Builders of laboratory robots, desktop printers and small assembly machines need a miniature linear guide: one rail with two carriages that carries a table by itself, without a second rail. The table sometimes presses parts home. The host drives it and limits its travel.

Technicians oil the guide by syringe with the table in place. They also take carriages off the rail for cleaning, and nothing may fall out. The machines stand in humid rooms with light dust.

The maker is a machine-component firm. It turns, mills, grinds and heat-treats metal, and has local suppliers for castings, sintered parts, pressings, springs, plastics, rubber, coatings and catalogue hardware.

| Target or limit | Value |
|---|---|
| Output | 50,000 sets a year |
| Factory cost | €50 a set at most |
| Bed seat | 24 mm wide, 180 mm long; shoulder 3 mm high, fillet up to 0.4 mm |
| Bed screws | five ISO 4762 M4, pitch 40 mm, first 10 mm from the end, 3.9 N m |
| Table screws, each carriage | four M3, 28 mm across × 15 mm along, reaching 3.5 mm, 1.5 N m |
| Table shoulder | 4 mm high, 8 ±0.04 mm outside the bed's |
| Bed to table | 14 ±0.04 mm |
| Travel, carriages close together | 75 mm at least |
| Mass | 500 g at most |
| Peak load on one carriage, each alone | 4 kN down or up; 1 kN sideways at the table; 40 N m roll |
| Life | 10,000 km at 500 N a carriage |
| Speed | 2 m/s |
| Push, unloaded | 2 N a carriage at most |
| Play | 0.015 mm at most |
| Temperature | 0 to 60 °C |

The designer's answer:

**What the bed and table leave free**

The two shoulders fix the carriage width: 24 + 2 × 8 = 40 mm. The height of 14 mm must hold rail, running gap and carriage roof. I give them 8.5, 0.4 and 5.1 mm. An M4 head is 4 mm high; sunk 0.5 mm, it leaves 4 mm of rail beneath it. The carriage's underside sits 3.4 mm above the bed, 0.4 mm over the bed's shoulder.

Travel limits length. On a 180 mm rail, 75 mm of travel leaves (180 − 75) / 2 = 52.5 mm for each carriage, including everything on its ends.

The host's screws carry load too. An M4 at 3.9 N m clamps with about 3.9 / (0.2 × 0.004) = 4.9 kN, so one screw under a lifted carriage holds 4 kN. Roll tips the rail about its foot's edge, 11.5 mm from the screws: 40 / 0.0115 = 3.5 kN, also below the clamp. Each M3 in the table clamps with 1.5 / (0.2 × 0.003) = 2.5 kN, against 4 / 4 = 1 kN of lift.

**Carrying the table on two rows of balls**

| Choice | Option | Result |
|---|---|---|
| Bearing | plain slide | 0.15 × 500 N × 2 m/s = 150 W of heat; rejected |
| | balls in a travelling cage | moves half the travel, so it projects 75 / 4 = 19 mm past the carriage, where no end seal can close; rejected |
| | recirculating balls | travel independent of carriage length; chosen |
| Rows | four, two-point contact | 1.5 mm balls at most; twice the grooves and returns; rejected |
| | two, four-point contact | 2.381 mm balls; chosen |
| Holding balls off the rail | lips on the carriage's groove | they take the space where the rail must touch the ball; rejected |
| | wire in a rail slot | leaves both flanks free; chosen |

Only 8.5 − 3.4 = 5.1 mm of the rail's side lies inside the carriage. Two balls above each other, with 0.7 mm webs, could be only 1.5 mm. One 3/32 inch ball fits easily.

Each ball touches two flanks in the rail and two in the carriage, 50° above and below horizontal. Together the two rows therefore resist loads down, up and to either side. The carriage is 31.3 mm long between its caps, with 26.5 mm of full raceway, which holds 11 balls running close together. At 4 kN each carries 4000 / (2 × 11 × sin 50°) = 237 N. I estimate the contact pressure at 3,200 MPa, against a static limit of 4,200 MPa. With four rows of 1.5 mm balls it would be about 3,900 MPa, and there would be twice as many grooves to pay for.

Roll loads a ball less: 40,000 / 24.4 = 1,640 N a row, or 195 N a ball. The sideways 1 kN acts 7.5 mm above the balls: 1000 / (2 × 11 × cos 50°) = 71 N a contact, plus 37 N from the roll it causes.

**Getting balls out of the groove and back**

A return bore of 2.5 mm runs through each leg, 4.8 mm outside the raceway. Balls turn on a 2.4 mm radius, in a 2.7 mm passage formed by an end cap and a small inner guide.

A circuit is 2 × 31.3 + 2π × 2.4 = 77.7 mm long. Its 32 balls add up to 76.2 mm, so less than 1.5 mm stays free and no further ball fits. The carriage's raceway opens by 0.015 mm over its last 2.4 mm, so a ball takes its load gradually.

A keel on the cap reaches under each ball and lies on the wire. The ball meets the curved wall at arccos(2.4 / 2.56) = 20°. At 2 m/s the balls move at 1 m/s. Going round loads each with only about 0.02 N, but it first strikes the wall at 1 × sin 20° = 0.34 m/s; the speed test must show that the acetal stands these blows.

**Keeping balls in and dust out**

The retaining wire is 0.6 mm thick, in a slot 0.85 mm wide. Off the rail, the way out between wire and groove edge is 1.86 mm, too narrow for a ball. Hooks snap round the caps, so the wire needs no screws.

A rubber lip wipes the rail's top, sides and grooves. It is drawn 0.15 mm into the rail, and a thin tongue closes each wire slot. More bite would seal harder, but the 2 N push limit counts both seals. The lip is a wedge, which fills in the mould.

An oil hole in each cap leads through a channel to both turns, so one reachable end serves the whole carriage.

**Materials and processes at 50,000 sets**

| Piece | In a set | Material | Process |
|---|---|---|---|
| Rail | 1 | stainless 440C | drawn bar, sawn, drilled, hardened, ground |
| Carriage body | 2 | stainless 440C | flat bar, milled, drilled, hardened, ground |
| End cap | 4 | acetal | injection moulding |
| Return guide | 8 | acetal | injection moulding |
| Retaining wire | 4 | stainless 301 spring wire | bending |
| Seal plate | 4 | stainless 304 | stamping |
| End seal | 4 | nitrile rubber | moulding onto the plate |
| Ball, 2.381 mm | 128 | stainless 440C | bought |
| End screw, ISO 7045 M2 × 10 | 8 | stainless 304 | bought, with thread lock |

440C hardens to 58 HRC for the contact pressure and resists humid air. Aluminium carriages with steel inserts would be lighter, but solid steel already meets 500 g with fewer pieces.

The cost aim decides against machined caps. With 200,000 caps and 400,000 guides a year, moulds are worthwhile. One cap fits every carriage end, and the guide goes in either way round.

Grinding asks for one rail section throughout and raised lands on the carriage's top. Moulding asks for draft and even walls, so the cap is cored from its outer face. Acetal shrinks and grows more than steel: a central spigot locates the cap sideways, while two bosses in slots set its height and have 0.23 mm of room each way.

**Assembly**

1. Gauge rail and bodies; choose the ball grade for zero preload.
2. Put six balls in each cap and press in two guides.
3. Seat one cap, load 52 balls held by grease, and seat the other.
4. Snap in both wires.
5. Fit the seals with four screws, not yet tight.
6. Feed the rail's countersunk end through both carriages, centre the seals, tighten the screws and check the drag.

**Check against the brief**

| Target | Verdict |
|---|---|
| 50,000 a year | processes chosen for it; capacity to be tested |
| €50 | not costed, so quotes for all pieces are still needed; two rows, shared moulded parts, stamping and bought balls serve it |
| Bed seat and screws | met: 24 × 180 mm, five holes at 40 mm; 0.5 mm foot chamfer clears the fillet |
| Table screws | met: 28 × 15 mm, full thread 3.6 mm deep |
| Height and side offset, ±0.04 mm | met on the drawing: flank errors of ±0.008 mm in rail and body give 0.016 / sin 50° = 0.021 mm in height and 0.016 / cos 50° = 0.025 mm sideways; the side face, 13.5 − 7.75 = 5.75 mm high, takes the 4 mm shoulder |
| Travel 75 mm | met: carriages are 46.1 mm over screw heads; 180 − 92.2 = 87.8 mm |
| Mass 500 g | met: about 410 g |
| Peak loads | to be tested; balls and bed screws hold by calculation, but the spreading of the carriage's legs isn't worked out and must be before release |
| Life | to be tested; an estimated 3.9 kN rating gives (3.9 / 0.5)³ × 50 km = 23,700 km |
| 2 m/s | to be tested |
| Push 2 N | to be tested; estimate 1.2 to 1.8 N with centred, oiled seals |
| Play 0.015 mm | to be tested; set by ball grade |
| 0 to 60 °C | to be tested; a cap grows about 0.07 mm from centre to screw, within its slot |
| Removal without losing parts | to be tested; the wire holds lightly, so the force that pushes a ball past it has to be worked out, and a dummy rail is still advised |
| Oiling under the table | to be tested; the hole is 2.8 mm below the table, so a long overhang needs a bent needle |
| Humidity and light dust | to be tested |

Some weak spots stay open. The rail has no end stops, so a carriage runs off if the host fails to limit it. Bolt holes and the gap beneath the carriages are unsealed; if light dust gets in under test, they need plugs and a seal below; dusty machines need bellows. The 440C parts rely on an oil film, and need a coating if they rust in the humidity test. An off-centre seal raises drag, so it must be set at assembly. The keel is only 0.3 mm thick at its tip, and a misplaced cap steepens the ball's path onto it.

design.py (build123d, millimetres) builds the pieces and their assembly, and ends with product, the parts list, where each made piece names the folder of its shop programs. Its other words: bodies: what moves as one, the first standing still; joins: how the copies of a body hold; joints: a tree, each at 0 in the pose drawn; after: joints that move first; flexible: thin and springy; stops: copies that meet at the end of a range; order: each copy with the way it comes from, and how far; show: about six seconds of the product at work; stands: false if it is held, hung or bolted down; mounted: what a wall, door or bench holds; comes_out: pulls right out; part_of: the larger machine; carries: the load of its use; yearly: how many are made in a year; spec: the ratings, loads, sizes and flows of such a product; tolerances: datums, sizes and fits that matter, by piece.

FILE: design.py
"""Wide miniature linear guide, size 12: one rail and two carriages with two ball circuits each."""
from math import acos, cos, degrees, radians, sin, tan

from build123d import *


# Rail, body and wire lie along x, with y across and z up, from the rail's foot for rail and body and from the plane of the balls for the wire.
# Cap, plate and seal have x across, y up from the rail's foot and z away from the body; the return guide lies alike, about its turn's axis.

# Rail: wide miniature series 12, for ISO 4762 M4 bolts and a bed shoulder with R0.4
RAIL_L, RAIL_W, RAIL_H = 180, 24, 8.5
RAIL_CHAMFER, FOOT_CHAMFER, EDGE_BREAK = 0.4, 0.5, 0.3
BOLTS, BOLT_PITCH, CBORE_D = 5, 40, 8
BOLT_D, CBORE_DEPTH, CBORE_FILLET = 4.5, 4.5, 0.5

# Ball circuit
BALL_Z = 6.5
BALL_D, BALL_Y = 2.381, 12.2  # 3/32 inch balls, picked from grades of +-0.015 to suit the gauged rail and body, for zero preload
GROOVE_R, CONTACT = 1.24, 50  # Gothic arch with four-point contact, midway between the wire slot and the rail's edge
CROWN, CROWN_L = 0.015, 2.4  # the body's raceways open toward both ends, so that a ball takes its load gradually
FLARE, FLARE_ANGLE = 0.5, 60  # the rail's raceways and wire slots are countersunk at both ends, to lead balls and seals in
ROW_BALLS, BALL_PITCH, TURN_ANGLES = 13, 2.4, (0, -60, 60)  # 32 balls a circuit
TURN_R, TURN_D = 2.4, 2.7
RETURN_D, LEAD_IN_D = 2.5, 2.9  # bores and raceways are chamfered at both ends
ARCH_Y, ARCH_Z = ((GROOVE_R - BALL_D / 2) * part(radians(CONTACT)) for part in (cos, sin))
TURN_Y = BALL_Y + TURN_R
RETURN_Y = TURN_Y + TURN_R
BALL_ROWS = (-RETURN_Y, -BALL_Y, BALL_Y, RETURN_Y)

# Retaining wire, and its slot in the rail
WIRE_D, WIRE_Y = 0.6, 10.45  # leaves a way out of 1.86 to the body's edge, 0.52 less than a ball
HOOK_R, KNEE_R, HOOK_WRAP = 4.85, 1.2, 30  # the hook snaps past the crown of its seat
SLOT_W, SLOT_Y = 0.85, 9.9
SLOT_AXIS = SLOT_Y + SLOT_W / 2
FLARES = [(BALL_Y, BALL_D / 2 + FLARE), (SLOT_AXIS, SLOT_W / 2 + FLARE)]  # place and radius at the rail's end
KNEE_ANGLE = degrees(acos((TURN_Y - WIRE_Y - KNEE_R) / (HOOK_R - KNEE_R)))
HOOK_ANGLE = 90 - KNEE_ANGLE + HOOK_WRAP

# Carriage body: wide miniature series 12, short block, four M3 on 28 x 15
BODY_L, BODY_W, HEIGHT, BODY_Z = 31.3, 40, 14, 3.4
TOP_CHAMFER, LEG_CHAMFER = 0.5, 1
STRIP_W, STRIP_DEPTH = 16.5, 0.3  # relief between the two ground lands
RELIEF_Z, RELIEF_W, RELIEF_DEPTH = 7.4, 0.7, 0.35  # groove that bounds the reference face
CHANNEL_W, CHANNEL_Z, INNER_R = 24.5, 8.9, 1
MOUNT_ALONG, MOUNT_ACROSS = 15, 28
MOUNT_D, MOUNT_CORE, MOUNT_SINK = 3, 2.5, 3.5
MOUNT_DEPTH, DRILL_POINT = 3.6, 140  # full thread
TAP_LEAD, TAP_ROOM = 2, 1.5  # pitches beyond the full thread: a bottoming tap's lead, and the drilled hole under its tip
CROWNED = [(-BODY_L / 2, CROWN), (CROWN_L - BODY_L / 2, 0), (BODY_L / 2 - CROWN_L, 0), (BODY_L / 2, CROWN)]  # x, and the relief there

# End screws: ISO 7045 M2 x 10, at 0.08 N m and with thread lock, since they clamp acetal
SCREW_Y, SCREW_Z = 15, 10.8
HEAD_D, HEAD_H, HEAD_R = 4, 1.6, 0.9  # the dome as a rounded edge
CROSS_L, CROSS_W, CROSS_DEPTH = 2.1, 0.55, 1  # recess H0 as two slots
SCREW_D, SCREW_L, SCREW_CORE, SCREW_HOLE = 2, 10, 1.6, 2.2
SCREW_DEPTH = 4.6  # full thread; the screw reaches 4.2
SCREWS = [(-SCREW_Y, SCREW_Z), (SCREW_Y, SCREW_Z)]

# End cap and return guide
CAP_T, CAP_INSET, CAP_CHAMFER, DRAFT = 5.2, 0.25, 0.6, 0.6
OIL_Z, OIL_D, SPOUT_H = 11.2, 1.2, 1.3
SPOUT_D = 2.5
CAP_GAP, SCOOP_GAP, SCOOP_START = 0.25, 0.2, 2.6
KEEL_W, KEEL_START = 0.55, 1.2  # the scoop's tip lies on the wire and reaches under the balls, which meet its ramp at 20 degrees
# A spigot centres the cap across the body; two bosses in slots set its height and leave it free to shrink and grow
SPIGOT_D, SOCKET_W, SOCKET_L, SOCKET_DEPTH = 3, 4, 4.4, 1
BOSS_PLAY, BOSS_H, BOSS_HOLE = 0.06, 0.8, 2.4
CORES = [(7.3, 11.2, 10.4, 2.4), (17.9, 10.6, 1.4, 4)]  # centre, width and height
CORE_DEPTH, CORE_R = 3.6, 0.5
HOOK_GROOVE_W, HOOK_GROOVE_Y = WIRE_D + 0.05, 18
DUCT_W, DUCT_DEPTH, DUCT_DRAFT = 0.8, 0.3, 15
WELL_W, WELL_H, WELL_DEPTH = 1.8, 0.55, 0.9
SEAT_R, SEAT_H, GUIDE_LEAD = 1.5, 3.5, 0.15
GUIDE_R, GUIDE_H = SEAT_R + 0.01, SEAT_H + 0.08  # the seat's ends grip the guide, and the body squeezes it home

# End seal: a wiper for the rail's top, sides and grooves. Bolt holes and the gap under the carriage stay open.
SEAL_T, HEAD_RECESS_D, NOTCH_W, NOTCH_DEPTH = 1.5, 4.3, 2.3, 0.6
LIP_H, LIP_ROOT, LIP_TIP = 0.6, 0.8, 0.3
LIP_BITE, TONGUE_BITE, TONGUE_T = 0.15, 0.04, 0.4  # drawn into the rail: the lip bends aside, and the thin tongue follows its slot
PLATE_T, PLATE_INSET, PLATE_GAP, SPOUT_HOLE = 0.6, 0.4, 0.35, 2.6

POSE = Pos(0, 0, BODY_W / 2) * Rot(90, 0, 0)
HALF_TURNS = [Rot(0, 0, 0), Rot(0, 0, 180)]
ENDS, RAIL_ENDS = ([turn * Plane.YZ.offset(length / 2).location for turn in HALF_TURNS] for length in (BODY_L, RAIL_L))
CARRIAGE_X = (-34, 28)
CARRIAGE_L = BODY_L + 2 * (CAP_T + PLATE_T + HEAD_H)
STROKE = RAIL_L - 2 * CARRIAGE_L
TO_LEFT, TO_RIGHT = ((RAIL_L - CARRIAGE_L) / 2 - abs(x) for x in CARRIAGE_X)  # from each carriage to its end of the rail
TURN_BALLS = 8 * len(TURN_ANGLES)

ABOVE = (Align.CENTER, Align.MIN)
UPRIGHT = (Align.CENTER, Align.CENTER, Align.MIN)
SUNK = (Align.CENTER, Align.CENTER, Align.MAX)


def gothic_arch(stock):
    """The rail's raceway: two arcs that meet in a point."""
    with BuildSketch() as arch:
        with Locations((BALL_Y + ARCH_Y, BALL_Z - ARCH_Z)):
            Circle(GROOVE_R - stock)
        with Locations((BALL_Y + ARCH_Y, BALL_Z + ARCH_Z)):
            Circle(GROOVE_R - stock, mode=Mode.INTERSECT)
    return arch.sketch


def rail_section(stock=0):
    """The rail's section; stock is what grinding takes off its flats and raceways, and half of it off the slots."""
    with BuildSketch() as section:
        with Locations((0, -stock)):
            Rectangle(RAIL_W / 2 + stock, RAIL_H + 2 * stock, align=Align.MIN)
        foot, top = section.vertices().group_by(Axis.X)[-1].sort_by(Axis.Y)
        chamfer(foot, FOOT_CHAMFER + 2 * stock)
        chamfer(top, RAIL_CHAMFER + 2 * stock)
        add(gothic_arch(stock), mode=Mode.SUBTRACT)
        with Locations((BALL_Y, BALL_Z)):
            SlotCenterToCenter(2 * (BALL_Y - SLOT_AXIS), SLOT_W - stock, mode=Mode.SUBTRACT)
        mirror(about=Plane.YZ)
    return section.sketch


def make_rail():
    with BuildPart() as rail:
        with BuildSketch(Plane.YZ):
            add(rail_section())
        extrude(amount=RAIL_L / 2, both=True)
        # Lead-in for seals and balls at both ends
        with BuildSketch(Plane.XZ) as side_view:
            Rectangle(RAIL_L, RAIL_H, align=ABOVE)
            chamfer(side_view.vertices().group_by(Axis.Y)[-1], EDGE_BREAK)
        extrude(amount=RAIL_W, both=True, mode=Mode.INTERSECT)
        with BuildSketch() as plan:
            Rectangle(RAIL_L, RAIL_W)
            chamfer(plan.vertices(), EDGE_BREAK)
        extrude(amount=RAIL_H, mode=Mode.INTERSECT)
        for y, r in FLARES:
            with Locations(*RAIL_ENDS), Locations((-y, BALL_Z), (y, BALL_Z)):
                Cone(0, r, r / tan(radians(FLARE_ANGLE / 2)), align=SUNK, mode=Mode.SUBTRACT)
        # Bolt holes
        with Locations((0, 0, RAIL_H)), GridLocations(BOLT_PITCH, 0, BOLTS, 1):
            CounterBoreHole(BOLT_D / 2, CBORE_D / 2, CBORE_DEPTH)
            CounterSinkHole(BOLT_D / 2, CBORE_D / 2 + EDGE_BREAK, counter_sink_angle=90)
        floors = rail.edges().filter_by(GeomType.CIRCLE).group_by(Axis.Z)[1]
        fillet(floors.group_by(SortBy.RADIUS)[-1], CBORE_FILLET)
    return rail.part


def tap_depths(d, core, full):
    """How deep tap and drill go for a full thread of that depth."""
    pitch = d - core
    return full + TAP_LEAD * pitch, full + (TAP_LEAD + TAP_ROOM) * pitch


def tapped_hole(d, core, full):
    """Blind thread down from z = 0 to the tap's tip, with the tap drill's run-out and point."""
    depth, drilled = tap_depths(d, core, full)
    point = core / 2 / tan(radians(DRILL_POINT / 2))
    with BuildPart() as hole:
        with BuildSketch(Plane.XZ):
            Polygon((0, 0), (0, -drilled - point), (core / 2, -drilled), (core / 2, -depth), (d / 2, -depth), (d / 2, 0), align=None)
        revolve(axis=Axis.Z)
    return hole.part


def crowned_raceway():
    """The body's Gothic arch: each flank is turned about its own axis, and eased at both ends"""
    with BuildPart() as flank:
        with BuildSketch():
            Polygon((-BODY_L / 2, 0), (BODY_L / 2, 0), *[(x, GROOVE_R + relief) for x, relief in CROWNED[::-1]], align=None)
        revolve(axis=Axis.X)
    return Pos(0, BALL_Y - ARCH_Y, BALL_Z - ARCH_Z) * flank.part & Pos(0, BALL_Y - ARCH_Y, BALL_Z + ARCH_Z) * flank.part


def make_carriage_body():
    mount, thread = tapped_hole(MOUNT_D, MOUNT_CORE, MOUNT_DEPTH), tapped_hole(SCREW_D, SCREW_CORE, SCREW_DEPTH)
    raceway = crowned_raceway()
    with BuildSketch() as section:
        with Locations((0, BODY_Z)):
            Rectangle(BODY_W / 2, HEIGHT - BODY_Z, align=Align.MIN)
        leg, top = section.vertices().group_by(Axis.X)[-1].sort_by(Axis.Y)
        chamfer(leg, LEG_CHAMFER)
        chamfer(top, TOP_CHAMFER)
        RectangleRounded(CHANNEL_W, CHANNEL_Z, INNER_R, align=ABOVE, mode=Mode.SUBTRACT)
        chamfer(section.vertices().group_by(Axis.Y)[0].sort_by(Axis.X)[0], EDGE_BREAK)
        with Locations((0, HEIGHT - STRIP_DEPTH)):
            RectangleRounded(STRIP_W, HEIGHT, INNER_R, align=ABOVE, mode=Mode.SUBTRACT)
        with Locations((BODY_W / 2, RELIEF_Z)):
            Rectangle(2 * RELIEF_DEPTH, RELIEF_W, mode=Mode.SUBTRACT)
        mirror(about=Plane.YZ)
    with BuildPart() as body:
        extrude(Plane.YZ * section.sketch, BODY_L / 2, both=True)
        with Locations(*HALF_TURNS):
            add(raceway, mode=Mode.SUBTRACT)
        with Locations((0, 0, HEIGHT)), GridLocations(MOUNT_ALONG, MOUNT_ACROSS, 2, 2):
            add(mount, mode=Mode.SUBTRACT)
            CounterSinkHole(MOUNT_CORE / 2, MOUNT_SINK / 2, MOUNT_DEPTH, 90)
        # Return bores and the seats of the caps
        with Locations(*ENDS):
            with Locations((-RETURN_Y, BALL_Z), (RETURN_Y, BALL_Z)):
                Hole(RETURN_D / 2, BODY_L)
            with Locations(*[(y, BALL_Z, -LEAD_IN_D / 4) for y in BALL_ROWS]):
                Cone(0, LEAD_IN_D / 2, LEAD_IN_D / 2, mode=Mode.SUBTRACT)
            with Locations(*SCREWS):
                add(thread, mode=Mode.SUBTRACT)
            with Locations((0, OIL_Z)):
                Hole(SPIGOT_D / 2, SOCKET_DEPTH)
        with BuildSketch(*ENDS), Locations(*SCREWS):
            SlotOverall(SOCKET_L, SOCKET_W)
        extrude(amount=-SOCKET_DEPTH, mode=Mode.SUBTRACT)
    return body.part


def end_outline(inset):
    """Outline of cap, plate and seal, set in from the body's ground faces."""
    with BuildSketch() as outline:
        with Locations((0, BODY_Z + inset)):
            Rectangle(BODY_W - 2 * inset, HEIGHT - BODY_Z - 2 * inset, align=ABOVE)
        chamfer(outline.vertices(), CAP_CHAMFER)
    return outline.sketch


def round_rail(gap):
    """The rail's outline without its raceways, a gap further out."""
    with BuildSketch() as outline:
        Rectangle(RAIL_W + 2 * gap, RAIL_H + gap, align=ABOVE)
        chamfer(outline.vertices().group_by(Axis.Y)[-1], RAIL_CHAMFER + gap / 2)
    return outline.sketch


def rail_window(gap, groove_gap):
    """Opening for the rail, with a nose into each raceway."""
    with BuildSketch() as window:
        add(round_rail(gap))
        with Locations((-BALL_Y, BALL_Z), (BALL_Y, BALL_Z)):
            Circle(BALL_D / 2 - groove_gap, mode=Mode.SUBTRACT)
    return window.sketch


def scoop_keel():
    """The scoop's tip: a rib in the plane of the balls that fills the wire's knee"""
    with BuildPart() as keel:
        with BuildSketch(Plane.XZ.offset(-BALL_Z)) as side_view:
            with Locations((TURN_Y, 0)):
                Circle(HOOK_R - WIRE_D / 2)
            with Locations((WIRE_Y + WIRE_D / 2, KEEL_START)):
                Rectangle(BALL_Y - WIRE_Y, CAP_T, align=Align.MIN, mode=Mode.INTERSECT)
            fillet(side_view.vertices().group_by(Axis.X)[0].sort_by(Axis.Y)[-1], KNEE_R - WIRE_D / 2)
        extrude(amount=KEEL_W / 2, both=True)
    return keel.part


def cap_hollows():
    """What is sunk into the cap's inner face: both ball turns and the oil's way to them"""
    keel = scoop_keel()
    with BuildPart() as hollows:
        # Beside the keel the scoop begins further back, where it has a land
        with Locations((BALL_Y, BALL_Z)):
            Cylinder(BALL_D / 2, SCOOP_START, align=UPRIGHT)
        add(keel, mode=Mode.SUBTRACT)
        # Outer wall of the turn, and the seat of the return guide
        with Locations(Pos(TURN_Y, BALL_Z) * Rot(90, 0, 0)):
            Torus(TURN_R, TURN_D / 2)
            Cylinder(TURN_R, TURN_D)
            Cylinder(SEAT_R, SEAT_H)
        split(bisect_by=Plane.XY)
        # Oil duct from the spout, round the boss, to the return guide; a well at each end of its seat takes the guide's gate mark
        with BuildSketch():
            with Locations((SCREW_Y, SCREW_Z)):
                Circle(SOCKET_W / 2 + DUCT_W)
            with Locations((SCREW_Y, OIL_Z + DUCT_W / 2)):
                Rectangle(SOCKET_W, SOCKET_W, align=Align.MAX, mode=Mode.INTERSECT)
                Rectangle(SCREW_Y, DUCT_W, align=Align.MAX)
            with Locations((SCREW_Y, SCREW_Z)):
                Circle(SOCKET_W / 2, mode=Mode.SUBTRACT)
        extrude(amount=DUCT_DEPTH)
        with Locations((TURN_Y, BALL_Z)):
            Box(WELL_W, SEAT_H + 2 * WELL_H, WELL_DEPTH, align=UPRIGHT)
        mirror(about=Plane.YZ)
    return hollows.part


def make_end_cap():
    keel, hollows = scoop_keel(), cap_hollows()
    with BuildPart() as cap:
        with BuildSketch():
            add(end_outline(CAP_INSET))
            add(rail_window(CAP_GAP, SCOOP_GAP), mode=Mode.SUBTRACT)
        extrude(amount=CAP_T, taper=DRAFT)
        # Cored out under the seal
        with BuildSketch(Plane.XY.offset(CAP_T)):
            for y, z, width, height in CORES:
                with Locations((-y, z), (y, z)):
                    RectangleRounded(width, height, CORE_R + 0.1)
        extrude(amount=-CORE_DEPTH, taper=DRAFT, mode=Mode.SUBTRACT)
        fillet(cap.edges(Select.LAST).group_by(Axis.Z)[0], CORE_R)
        add([keel, mirror(keel, Plane.YZ, mode=Mode.PRIVATE)])
        add(hollows, mode=Mode.SUBTRACT)
        # Seats of the wires' hooks
        with BuildSketch(Plane.XZ.offset(-BALL_Z)):
            with Locations((0, SCOOP_START)):
                Rectangle(2 * HOOK_GROOVE_Y, CAP_T, align=ABOVE)
            with GridLocations(2 * TURN_Y, 0, 2, 1):
                Circle(HOOK_R - WIRE_D / 2, mode=Mode.SUBTRACT)
        extrude(amount=HOOK_GROOVE_W / 2, both=True, mode=Mode.SUBTRACT)
        # Bosses and spigot that locate the cap on the body; the oil duct runs through the spigot
        with Locations(*SCREWS):
            Cylinder((SOCKET_W - BOSS_PLAY) / 2, BOSS_H, align=SUNK)
        with Locations((0, OIL_Z)):
            Cylinder((SPIGOT_D - BOSS_PLAY) / 2, BOSS_H, align=SUNK)
            Box(SPIGOT_D, DUCT_W, BOSS_H, align=SUNK, mode=Mode.SUBTRACT)
        chamfer(cap.edges().filter_by(GeomType.CIRCLE).group_by(Axis.Z)[0], EDGE_BREAK)
        with Locations(*SCREWS):
            Hole(BOSS_HOLE / 2)
        with Locations((0, OIL_Z, CAP_T)):
            Cylinder(SPOUT_D / 2, SPOUT_H, align=UPRIGHT)
            Hole(OIL_D / 2)
    return cap.part


def oil_cross():
    """Grooves in the return guide's back, from the cap's well to both ends of the turn"""
    with BuildPart() as cross:
        with BuildSketch():
            Rectangle(DUCT_W, GUIDE_H + 2 * DUCT_W)
            Rectangle(2 * (GUIDE_R + DUCT_W), DUCT_W)
        extrude(amount=DUCT_DEPTH, taper=DUCT_DRAFT)
    return cross.part


def make_return_guide():
    """Inner wall of a ball turn, pressed into the cap either way round"""
    with BuildPart() as guide:
        with Locations(Rot(90, 0, 0)):
            Cylinder(GUIDE_R, GUIDE_H)
            chamfer(guide.edges().filter_by(GeomType.CIRCLE), GUIDE_LEAD)
            Torus(TURN_R, TURN_D / 2, mode=Mode.SUBTRACT)
        split(bisect_by=Plane.XY)
        add(oil_cross(), mode=Mode.SUBTRACT)
    return guide.part


def make_seal_plate():
    """Steel backing in the seal, on which the screw heads bear"""
    with BuildPart() as plate:
        with BuildSketch():
            add(end_outline(CAP_INSET + PLATE_INSET))
            add(rail_window(PLATE_GAP, PLATE_GAP), mode=Mode.SUBTRACT)
            with Locations((0, OIL_Z)):
                Circle(SPOUT_HOLE / 2, mode=Mode.SUBTRACT)
            with Locations(*SCREWS):
                Circle(SCREW_HOLE / 2, mode=Mode.SUBTRACT)
        extrude(amount=PLATE_T)
    return plate.part


def seal_opening():
    """The rail's way through the seal: straight through the plate, then narrowing to the lip, which bites on the rail."""
    with BuildPart() as opening:
        with BuildSketch(Plane.XY.offset(PLATE_T)) as throat:
            add(rail_window(PLATE_GAP, PLATE_GAP))
        with BuildSketch(Plane.XY.offset(SEAL_T + LIP_H)):
            add(rail_window(-LIP_BITE, -LIP_BITE))
        loft()
        extrude(throat.sketch, -PLATE_T)
        # A tongue of the lip shuts each wire slot
        with BuildSketch(Plane.XY.offset(SEAL_T + LIP_H)):
            with Locations((-BALL_Y, BALL_Z), (BALL_Y, BALL_Z)):
                SlotOverall(2 * (BALL_Y - SLOT_Y + TONGUE_BITE), SLOT_W + 2 * TONGUE_BITE)
        extrude(amount=-TONGUE_T, mode=Mode.SUBTRACT)
    return opening.part


def make_end_seal():
    outline = end_outline(CAP_INSET)
    with BuildPart() as seal:
        # The lip stands out from the face
        with BuildSketch(Plane.XY.offset(SEAL_T)):
            add(round_rail(LIP_ROOT))
        with BuildSketch(Plane.XY.offset(SEAL_T + LIP_H)):
            add(round_rail(LIP_TIP - LIP_BITE))
        loft()
        extrude(outline, SEAL_T + LIP_H, mode=Mode.INTERSECT)
        extrude(outline, SEAL_T)
        add([seal_opening(), make_seal_plate()], mode=Mode.SUBTRACT)
        with Locations((0, 0, SEAL_T)):
            with Locations(*SCREWS):
                Hole(HEAD_RECESS_D / 2, SEAL_T - PLATE_T)
            # A notch leads the oiling needle to the cap's spout
            with Locations((0, OIL_Z)):
                Hole(SPOUT_HOLE / 2)
                Box(NOTCH_W, HEIGHT - OIL_Z, NOTCH_DEPTH, align=(Align.CENTER, Align.MIN, Align.MAX), mode=Mode.SUBTRACT)
        with Locations(*SCREWS):
            Hole(SCREW_HOLE / 2)
    return seal.part


def wire_path():
    """Centre line of the wire: a straight, and at each end a knee and a hook round the ball turn."""
    knee_x = BODY_L / 2 + (HOOK_R - KNEE_R) * sin(radians(KNEE_ANGLE))
    with BuildLine() as path:
        Line((-knee_x, WIRE_Y), (knee_x, WIRE_Y))
        knee = JernArc((knee_x, WIRE_Y), (1, 0), KNEE_R, KNEE_ANGLE)
        hook = JernArc(knee @ 1, knee % 1, HOOK_R, HOOK_ANGLE)
        mirror([knee, hook], Plane.YZ)
    return path.wire()


def make_retaining_wire():
    """Keeps the loaded row in the body's raceway when the carriage is off the rail"""
    path = wire_path()
    with BuildPart() as wire:
        with BuildSketch(Plane(path @ 0, z_dir=path % 0)):
            Circle(WIRE_D / 2)
        sweep(path=path)
    return wire.part


def make_ball():
    with BuildPart() as ball:
        Sphere(BALL_D / 2)
    return ball.part


def make_end_screw():
    with BuildPart() as screw:
        Cylinder(HEAD_D / 2, HEAD_H, align=UPRIGHT)
        fillet(screw.edges().sort_by(Axis.Z)[-1], HEAD_R)
        with BuildSketch(Plane.XY.offset(HEAD_H)):
            Rectangle(CROSS_L, CROSS_W)
            Rectangle(CROSS_W, CROSS_L)
        extrude(amount=-CROSS_DEPTH, taper=8, mode=Mode.SUBTRACT)
        with Locations((0, 0, -SCREW_L)):
            Cylinder(SCREW_D / 2, SCREW_L, align=UPRIGHT)
        chamfer(screw.edges().sort_by(Axis.Z)[0], (SCREW_D - SCREW_CORE) / 2)
    return screw.part


def copies(name, index, count=1, after=0):
    """Names of the index-th set of count copies, counted from 0."""
    return [f"{name}-{after + index * count + k + 1}" for k in range(count)]


def carriage_copies(n):
    counts = {"Carriage body": 1, "End cap": 2, "Return guide": 4, "Ball": TURN_BALLS // 2,
              "Retaining wire": 2, "Seal plate": 2, "End seal": 2, "End screw, thread lock": 4}
    return [copy for name, count in counts.items() for copy in copies(name, n, count)] + copies("Ball", n, 4 * ROW_BALLS, TURN_BALLS)


def cap_steps(end, way):
    """A cap takes the balls of its two turns and their return guides, then goes onto the body."""
    inside = {"from": [-way, 0, 0], "travel": 8}
    return [{"group": f"cap {end + 1}", "steps": [
                {"put": copies("End cap", end)},
                *[{"put": [ball], **inside} for ball in copies("Ball", end, 2 * len(TURN_ANGLES))],
                {"put": copies("Return guide", end, 2), **inside}]},
            {"put": [f"@cap {end + 1}"], "from": [way, 0, 0], "travel": 10}]


def seal_steps(end, way):
    outside = {"from": [way, 0, 0], "travel": 15}
    return [{"group": f"seal {end + 1}", "steps": [{"put": copies("Seal plate", end)}, {"put": copies("End seal", end), **outside}]},
            {"put": [f"@seal {end + 1}"], **outside},
            {"put": copies("End screw, thread lock", end, 2), **outside}]


def carriage_steps(n):
    """One cap, the four rows of balls, the other cap, the wires from inside the channel, then the seals."""
    right, left = 2 * n, 2 * n + 1
    rows = [copies("Ball", 4 * n + row, ROW_BALLS, TURN_BALLS)[::way] for row, way in enumerate((1, 1, -1, -1))]
    return [{"put": copies("Carriage body", n), "from": [0, -1, 0], "travel": 15},
            *cap_steps(left, -1),
            *[{"put": balls, "from": [1, 0, 0], "travel": 35} for balls in zip(*rows)],
            *cap_steps(right, 1),
            {"put": copies("Retaining wire", right), "from": [0, 0, -1], "travel": 9},
            {"put": copies("Retaining wire", left), "from": [0, 0, 1], "travel": 9},
            *seal_steps(right, 1), *seal_steps(left, -1)]


def raceway_tolerances(side):
    """Size, place and finish of both Gothic arches, each with both its flanks; side is -1 in the rail and 1 in the body."""
    y, z = BALL_Y + side * BALL_D / 2 * cos(radians(CONTACT)), BALL_Z - BALL_D / 2 * sin(radians(CONTACT))
    return [{"at": [0, hand * y, z], "size": [-0.005, 0.005], "position": 0.01, "ra": 0.2} for hand in (-1, 1)]


def socket_tolerances(end):
    """The spigot's socket and the two slots, in the body's end at +x (1) or -x (-1)."""
    places = [(0, OIL_Z), *[(y + SOCKET_L / 2, z) for y, z in SCREWS]]
    return [{"at": [end * (BODY_L - SOCKET_DEPTH) / 2, y, z], "size": "H9", "position": 0.04} for y, z in places]


if __name__ == "__main__":
    rail, body, cap, guide, plate = make_rail(), make_carriage_body(), make_end_cap(), make_return_guide(), make_seal_plate()
    seal, wire, ball, screw = make_end_seal(), make_retaining_wire(), make_ball(), make_end_screw()
    carriages = [POSE * Pos(x, 0, 0) for x in CARRIAGE_X]
    ends = [carriage * end for carriage in carriages for end in ENDS]
    turns = [end * Pos(y, BALL_Z) for end in ends for y in (TURN_Y, -TURN_Y)]
    circuits = [carriage * turn * Pos(0, 0, BALL_Z) for carriage in carriages for turn in HALF_TURNS]
    row = GridLocations(BALL_PITCH, 0, ROW_BALLS, 1).locations
    assembly = Compound(children=[
        POSE * rail,  # Rail-1
        *[carriage * body for carriage in carriages],  # Carriage body
        *[end * cap for end in ends],  # End cap
        *[turn * guide for turn in turns],  # Return guide
        *[turn * Rot(0, a, 0) * Pos(0, 0, TURN_R) * ball for turn in turns for a in TURN_ANGLES],  # Ball
        *[circuit * Pos(0, y) * at * ball for circuit in circuits for y in (BALL_Y, RETURN_Y) for at in row],  # Ball
        *[circuit * wire for circuit in circuits],  # Retaining wire
        *[end * Pos(0, 0, CAP_T) * plate for end in ends],  # Seal plate
        *[end * Pos(0, 0, CAP_T) * seal for end in ends],  # End seal
        *[end * Pos(*at, CAP_T + PLATE_T) * screw for end in ends for at in SCREWS],  # End screw, thread lock
    ])

product = {
    "name": "Wide miniature linear guide rail with two carriages",
    "yearly": 50000,
    "pieces": {
        "Rail": {"folder": "rail", "material": "stainless steel 440C", "finish": "stainless steel"},
        "Carriage body": {"folder": "carriage_body", "material": "stainless steel 440C", "finish": "stainless steel"},
        "End cap": {"folder": "end_cap", "material": "acetal (POM)", "finish": "#2bb574 plastic"},
        "Return guide": {"folder": "return_guide", "material": "acetal (POM)", "finish": "#2bb574 plastic"},
        "Seal plate": {"folder": "seal_plate", "material": "stainless steel 304", "finish": "stainless steel"},
        "End seal": {"folder": "end_seal", "material": "rubber NBR", "finish": "#ee4b46 rubber"},
        "Retaining wire": {"folder": "retaining_wire", "material": "stainless spring steel 301", "finish": "stainless steel", "flexible": True},
        "Ball": {"bought": f"BALL {BALL_D}", "material": "stainless steel 440C"},
        "End screw, thread lock": {"bought": f"ISO7045 M{SCREW_D}x{SCREW_L}", "material": "stainless steel 304", "finish": "stainless steel"},
    },
    "bodies": {"rail": ["Rail-1"], "left carriage": carriage_copies(0), "right carriage": carriage_copies(1)},
    "joins": [*[[wire, cap, "snap"] for n in (0, 1) for wire in copies("Retaining wire", n, 2) for cap in copies("End cap", n, 2)],
              *[[guide, f"End cap-{k + 1}", "press"] for k in range(4) for guide in copies("Return guide", k, 2)],
              *[[f"End seal-{k}", f"Seal plate-{k}", "overmould"] for k in (1, 2, 3, 4)]],
    # The rail has no end stops; the host limits the travel. Each range runs from the other carriage to right off the near end.
    "joints": [
        {"name": "left", "type": "slide", "on": "rail", "moves": "left carriage", "at": [CARRIAGE_X[0], -BALL_Z, BODY_W / 2],
         "axis": [-1, 0, 0], "range": [TO_LEFT - STROKE, TO_LEFT + CARRIAGE_L], "after": {"right": TO_RIGHT}, "comes_out": True},
        {"name": "right", "type": "slide", "on": "rail", "moves": "right carriage", "at": [CARRIAGE_X[1], -BALL_Z, BODY_W / 2],
         "axis": [1, 0, 0], "range": [TO_RIGHT - STROKE, TO_RIGHT + CARRIAGE_L], "after": {"left": TO_LEFT}, "comes_out": True},
    ],
    # No built-in stops: this is where the two carriages meet, screw head to screw head.
    "stops": [{"joint": "left", "at": TO_LEFT - STROKE, "between": ["End screw, thread lock-1", "End screw, thread lock-8"]},
              {"joint": "right", "at": TO_RIGHT - STROKE, "between": ["End screw, thread lock-8", "End screw, thread lock-1"]}],
    # Grease holds the balls until the wires are on. Each seal is cured onto its plate, not pushed on
    "order": [*carriage_steps(0), *carriage_steps(1), {"put": ["Rail-1"], "from": [1, 0, 0], "travel": 145}],
    "show": [{"move": {"right": TO_RIGHT}, "seconds": 1},
             {"move": {"left": TO_LEFT - STROKE}, "seconds": 1.2},
             {"move": {"left": TO_LEFT, "right": TO_RIGHT - STROKE}, "seconds": 2.2},
             {"move": {"left": 0, "right": 0}, "seconds": 1.5}],
    "stands": False, "mounted": ["Rail-1"], "part_of": "linear axis of a machine",
    # Ratings of one carriage: 3.92 kN dynamic; 5.59 kN static, toward the rail, away from it or sideways.
    "carries": [{"on": [f"Carriage body-{n}"], "newtons": 3920, "way": [0, 1, 0]} for n in (1, 2)],
    "spec": {"size": [RAIL_L, HEIGHT, BODY_W], "grams": 410, "celsius": [-10, 80],
             # The wide series (rail 24 x 8.5, pitch 40; block 40 wide, 14 high), not the narrow size 12
             "mates": [["Rail-1", "mini rail 12 wide"],
                       *[[f"Carriage body-{n}", face] for n in (1, 2) for face in ("mini block 12 wide", f"M{MOUNT_D}")]],
             "work": [{"drive": side, "by": "finger", "out": side, "travel": STROKE} for side in ("left", "right")],
             "loads": [{"on": f"Carriage body-{n}", "newtons": 5590, "way": way, "at": [x, -HEIGHT, BODY_W / 2]}
                       for n, x in enumerate(CARRIAGE_X, 1) for way in ([0, 1, 0], [0, -1, 0], [0, 0, -1])]},
    # Each ground flank lies within 0.008 of its place: that holds height 14 and side offset 8 within 0.04, and the ball grade sets the play.
    "tolerances": {
        "Rail": {"general": "ISO 2768-mK", "datums": [[BOLT_PITCH / 2, 0, 0], [0, RAIL_W / 2, BODY_Z]],
                 "features": [*raceway_tolerances(-1),
                              *[{"at": [0, y, BALL_Z + z], "place": 0.02} for y in (-WIRE_Y, WIRE_Y) for z in (-SLOT_W / 2, SLOT_W / 2)],
                              {"at": [0, -RAIL_W / 2, BODY_Z], "place": 0.02, "ra": 0.4},
                              {"at": [BOLT_PITCH / 2, 0, RAIL_H], "place": 0.02, "ra": 0.4}]},
        "Carriage body": {"general": "ISO 2768-mK",
                          "datums": [[0, MOUNT_ACROSS / 2, HEIGHT], [0, BODY_W / 2, SCREW_Z], [BODY_L / 2, SCREW_Y / 2, SCREW_Z]],
                          "features": [*raceway_tolerances(1), *socket_tolerances(1), *socket_tolerances(-1),
                                       *[{"at": [0, y, BALL_Z], "size": "H9", "position": 0.1, "ra": 1.6} for y in (-RETURN_Y, RETURN_Y)],
                                       {"at": [-BODY_L / 2, SCREW_Y / 2, SCREW_Z], "place": 0.05},
                                       {"at": [0, -BODY_W / 2, SCREW_Z], "place": 0.02, "ra": 0.4}]},
        "End cap": {"general": "ISO 2768-m", "datums": [[SCREW_Y / 2, OIL_Z + DUCT_W, 0], [0, OIL_Z + (SPIGOT_D - BOSS_PLAY) / 2, -BOSS_H / 4]],
                    "features": [*[{"at": [y, z + (d - BOSS_PLAY) / 2, -BOSS_H / 4], "size": [-0.04, 0.04], "position": 0.15}
                                   for y, z, d in ((0, OIL_Z, SPIGOT_D), *[(*at, SOCKET_W) for at in SCREWS])],
                                 *[{"at": [y, BALL_Z + TURN_D / 2 + GUIDE_LEAD, SEAT_R], "position": 0.15} for y in (-TURN_Y, TURN_Y)],
                                 *[{"at": [hand * (WIRE_Y + WIRE_D), BALL_Z + KEEL_W / 2, SCOOP_START], "place": 0.07} for hand in (-1, 1)],
                                 {"at": [0, HEIGHT - 1, CAP_T], "place": 0.06}]},
    },
}
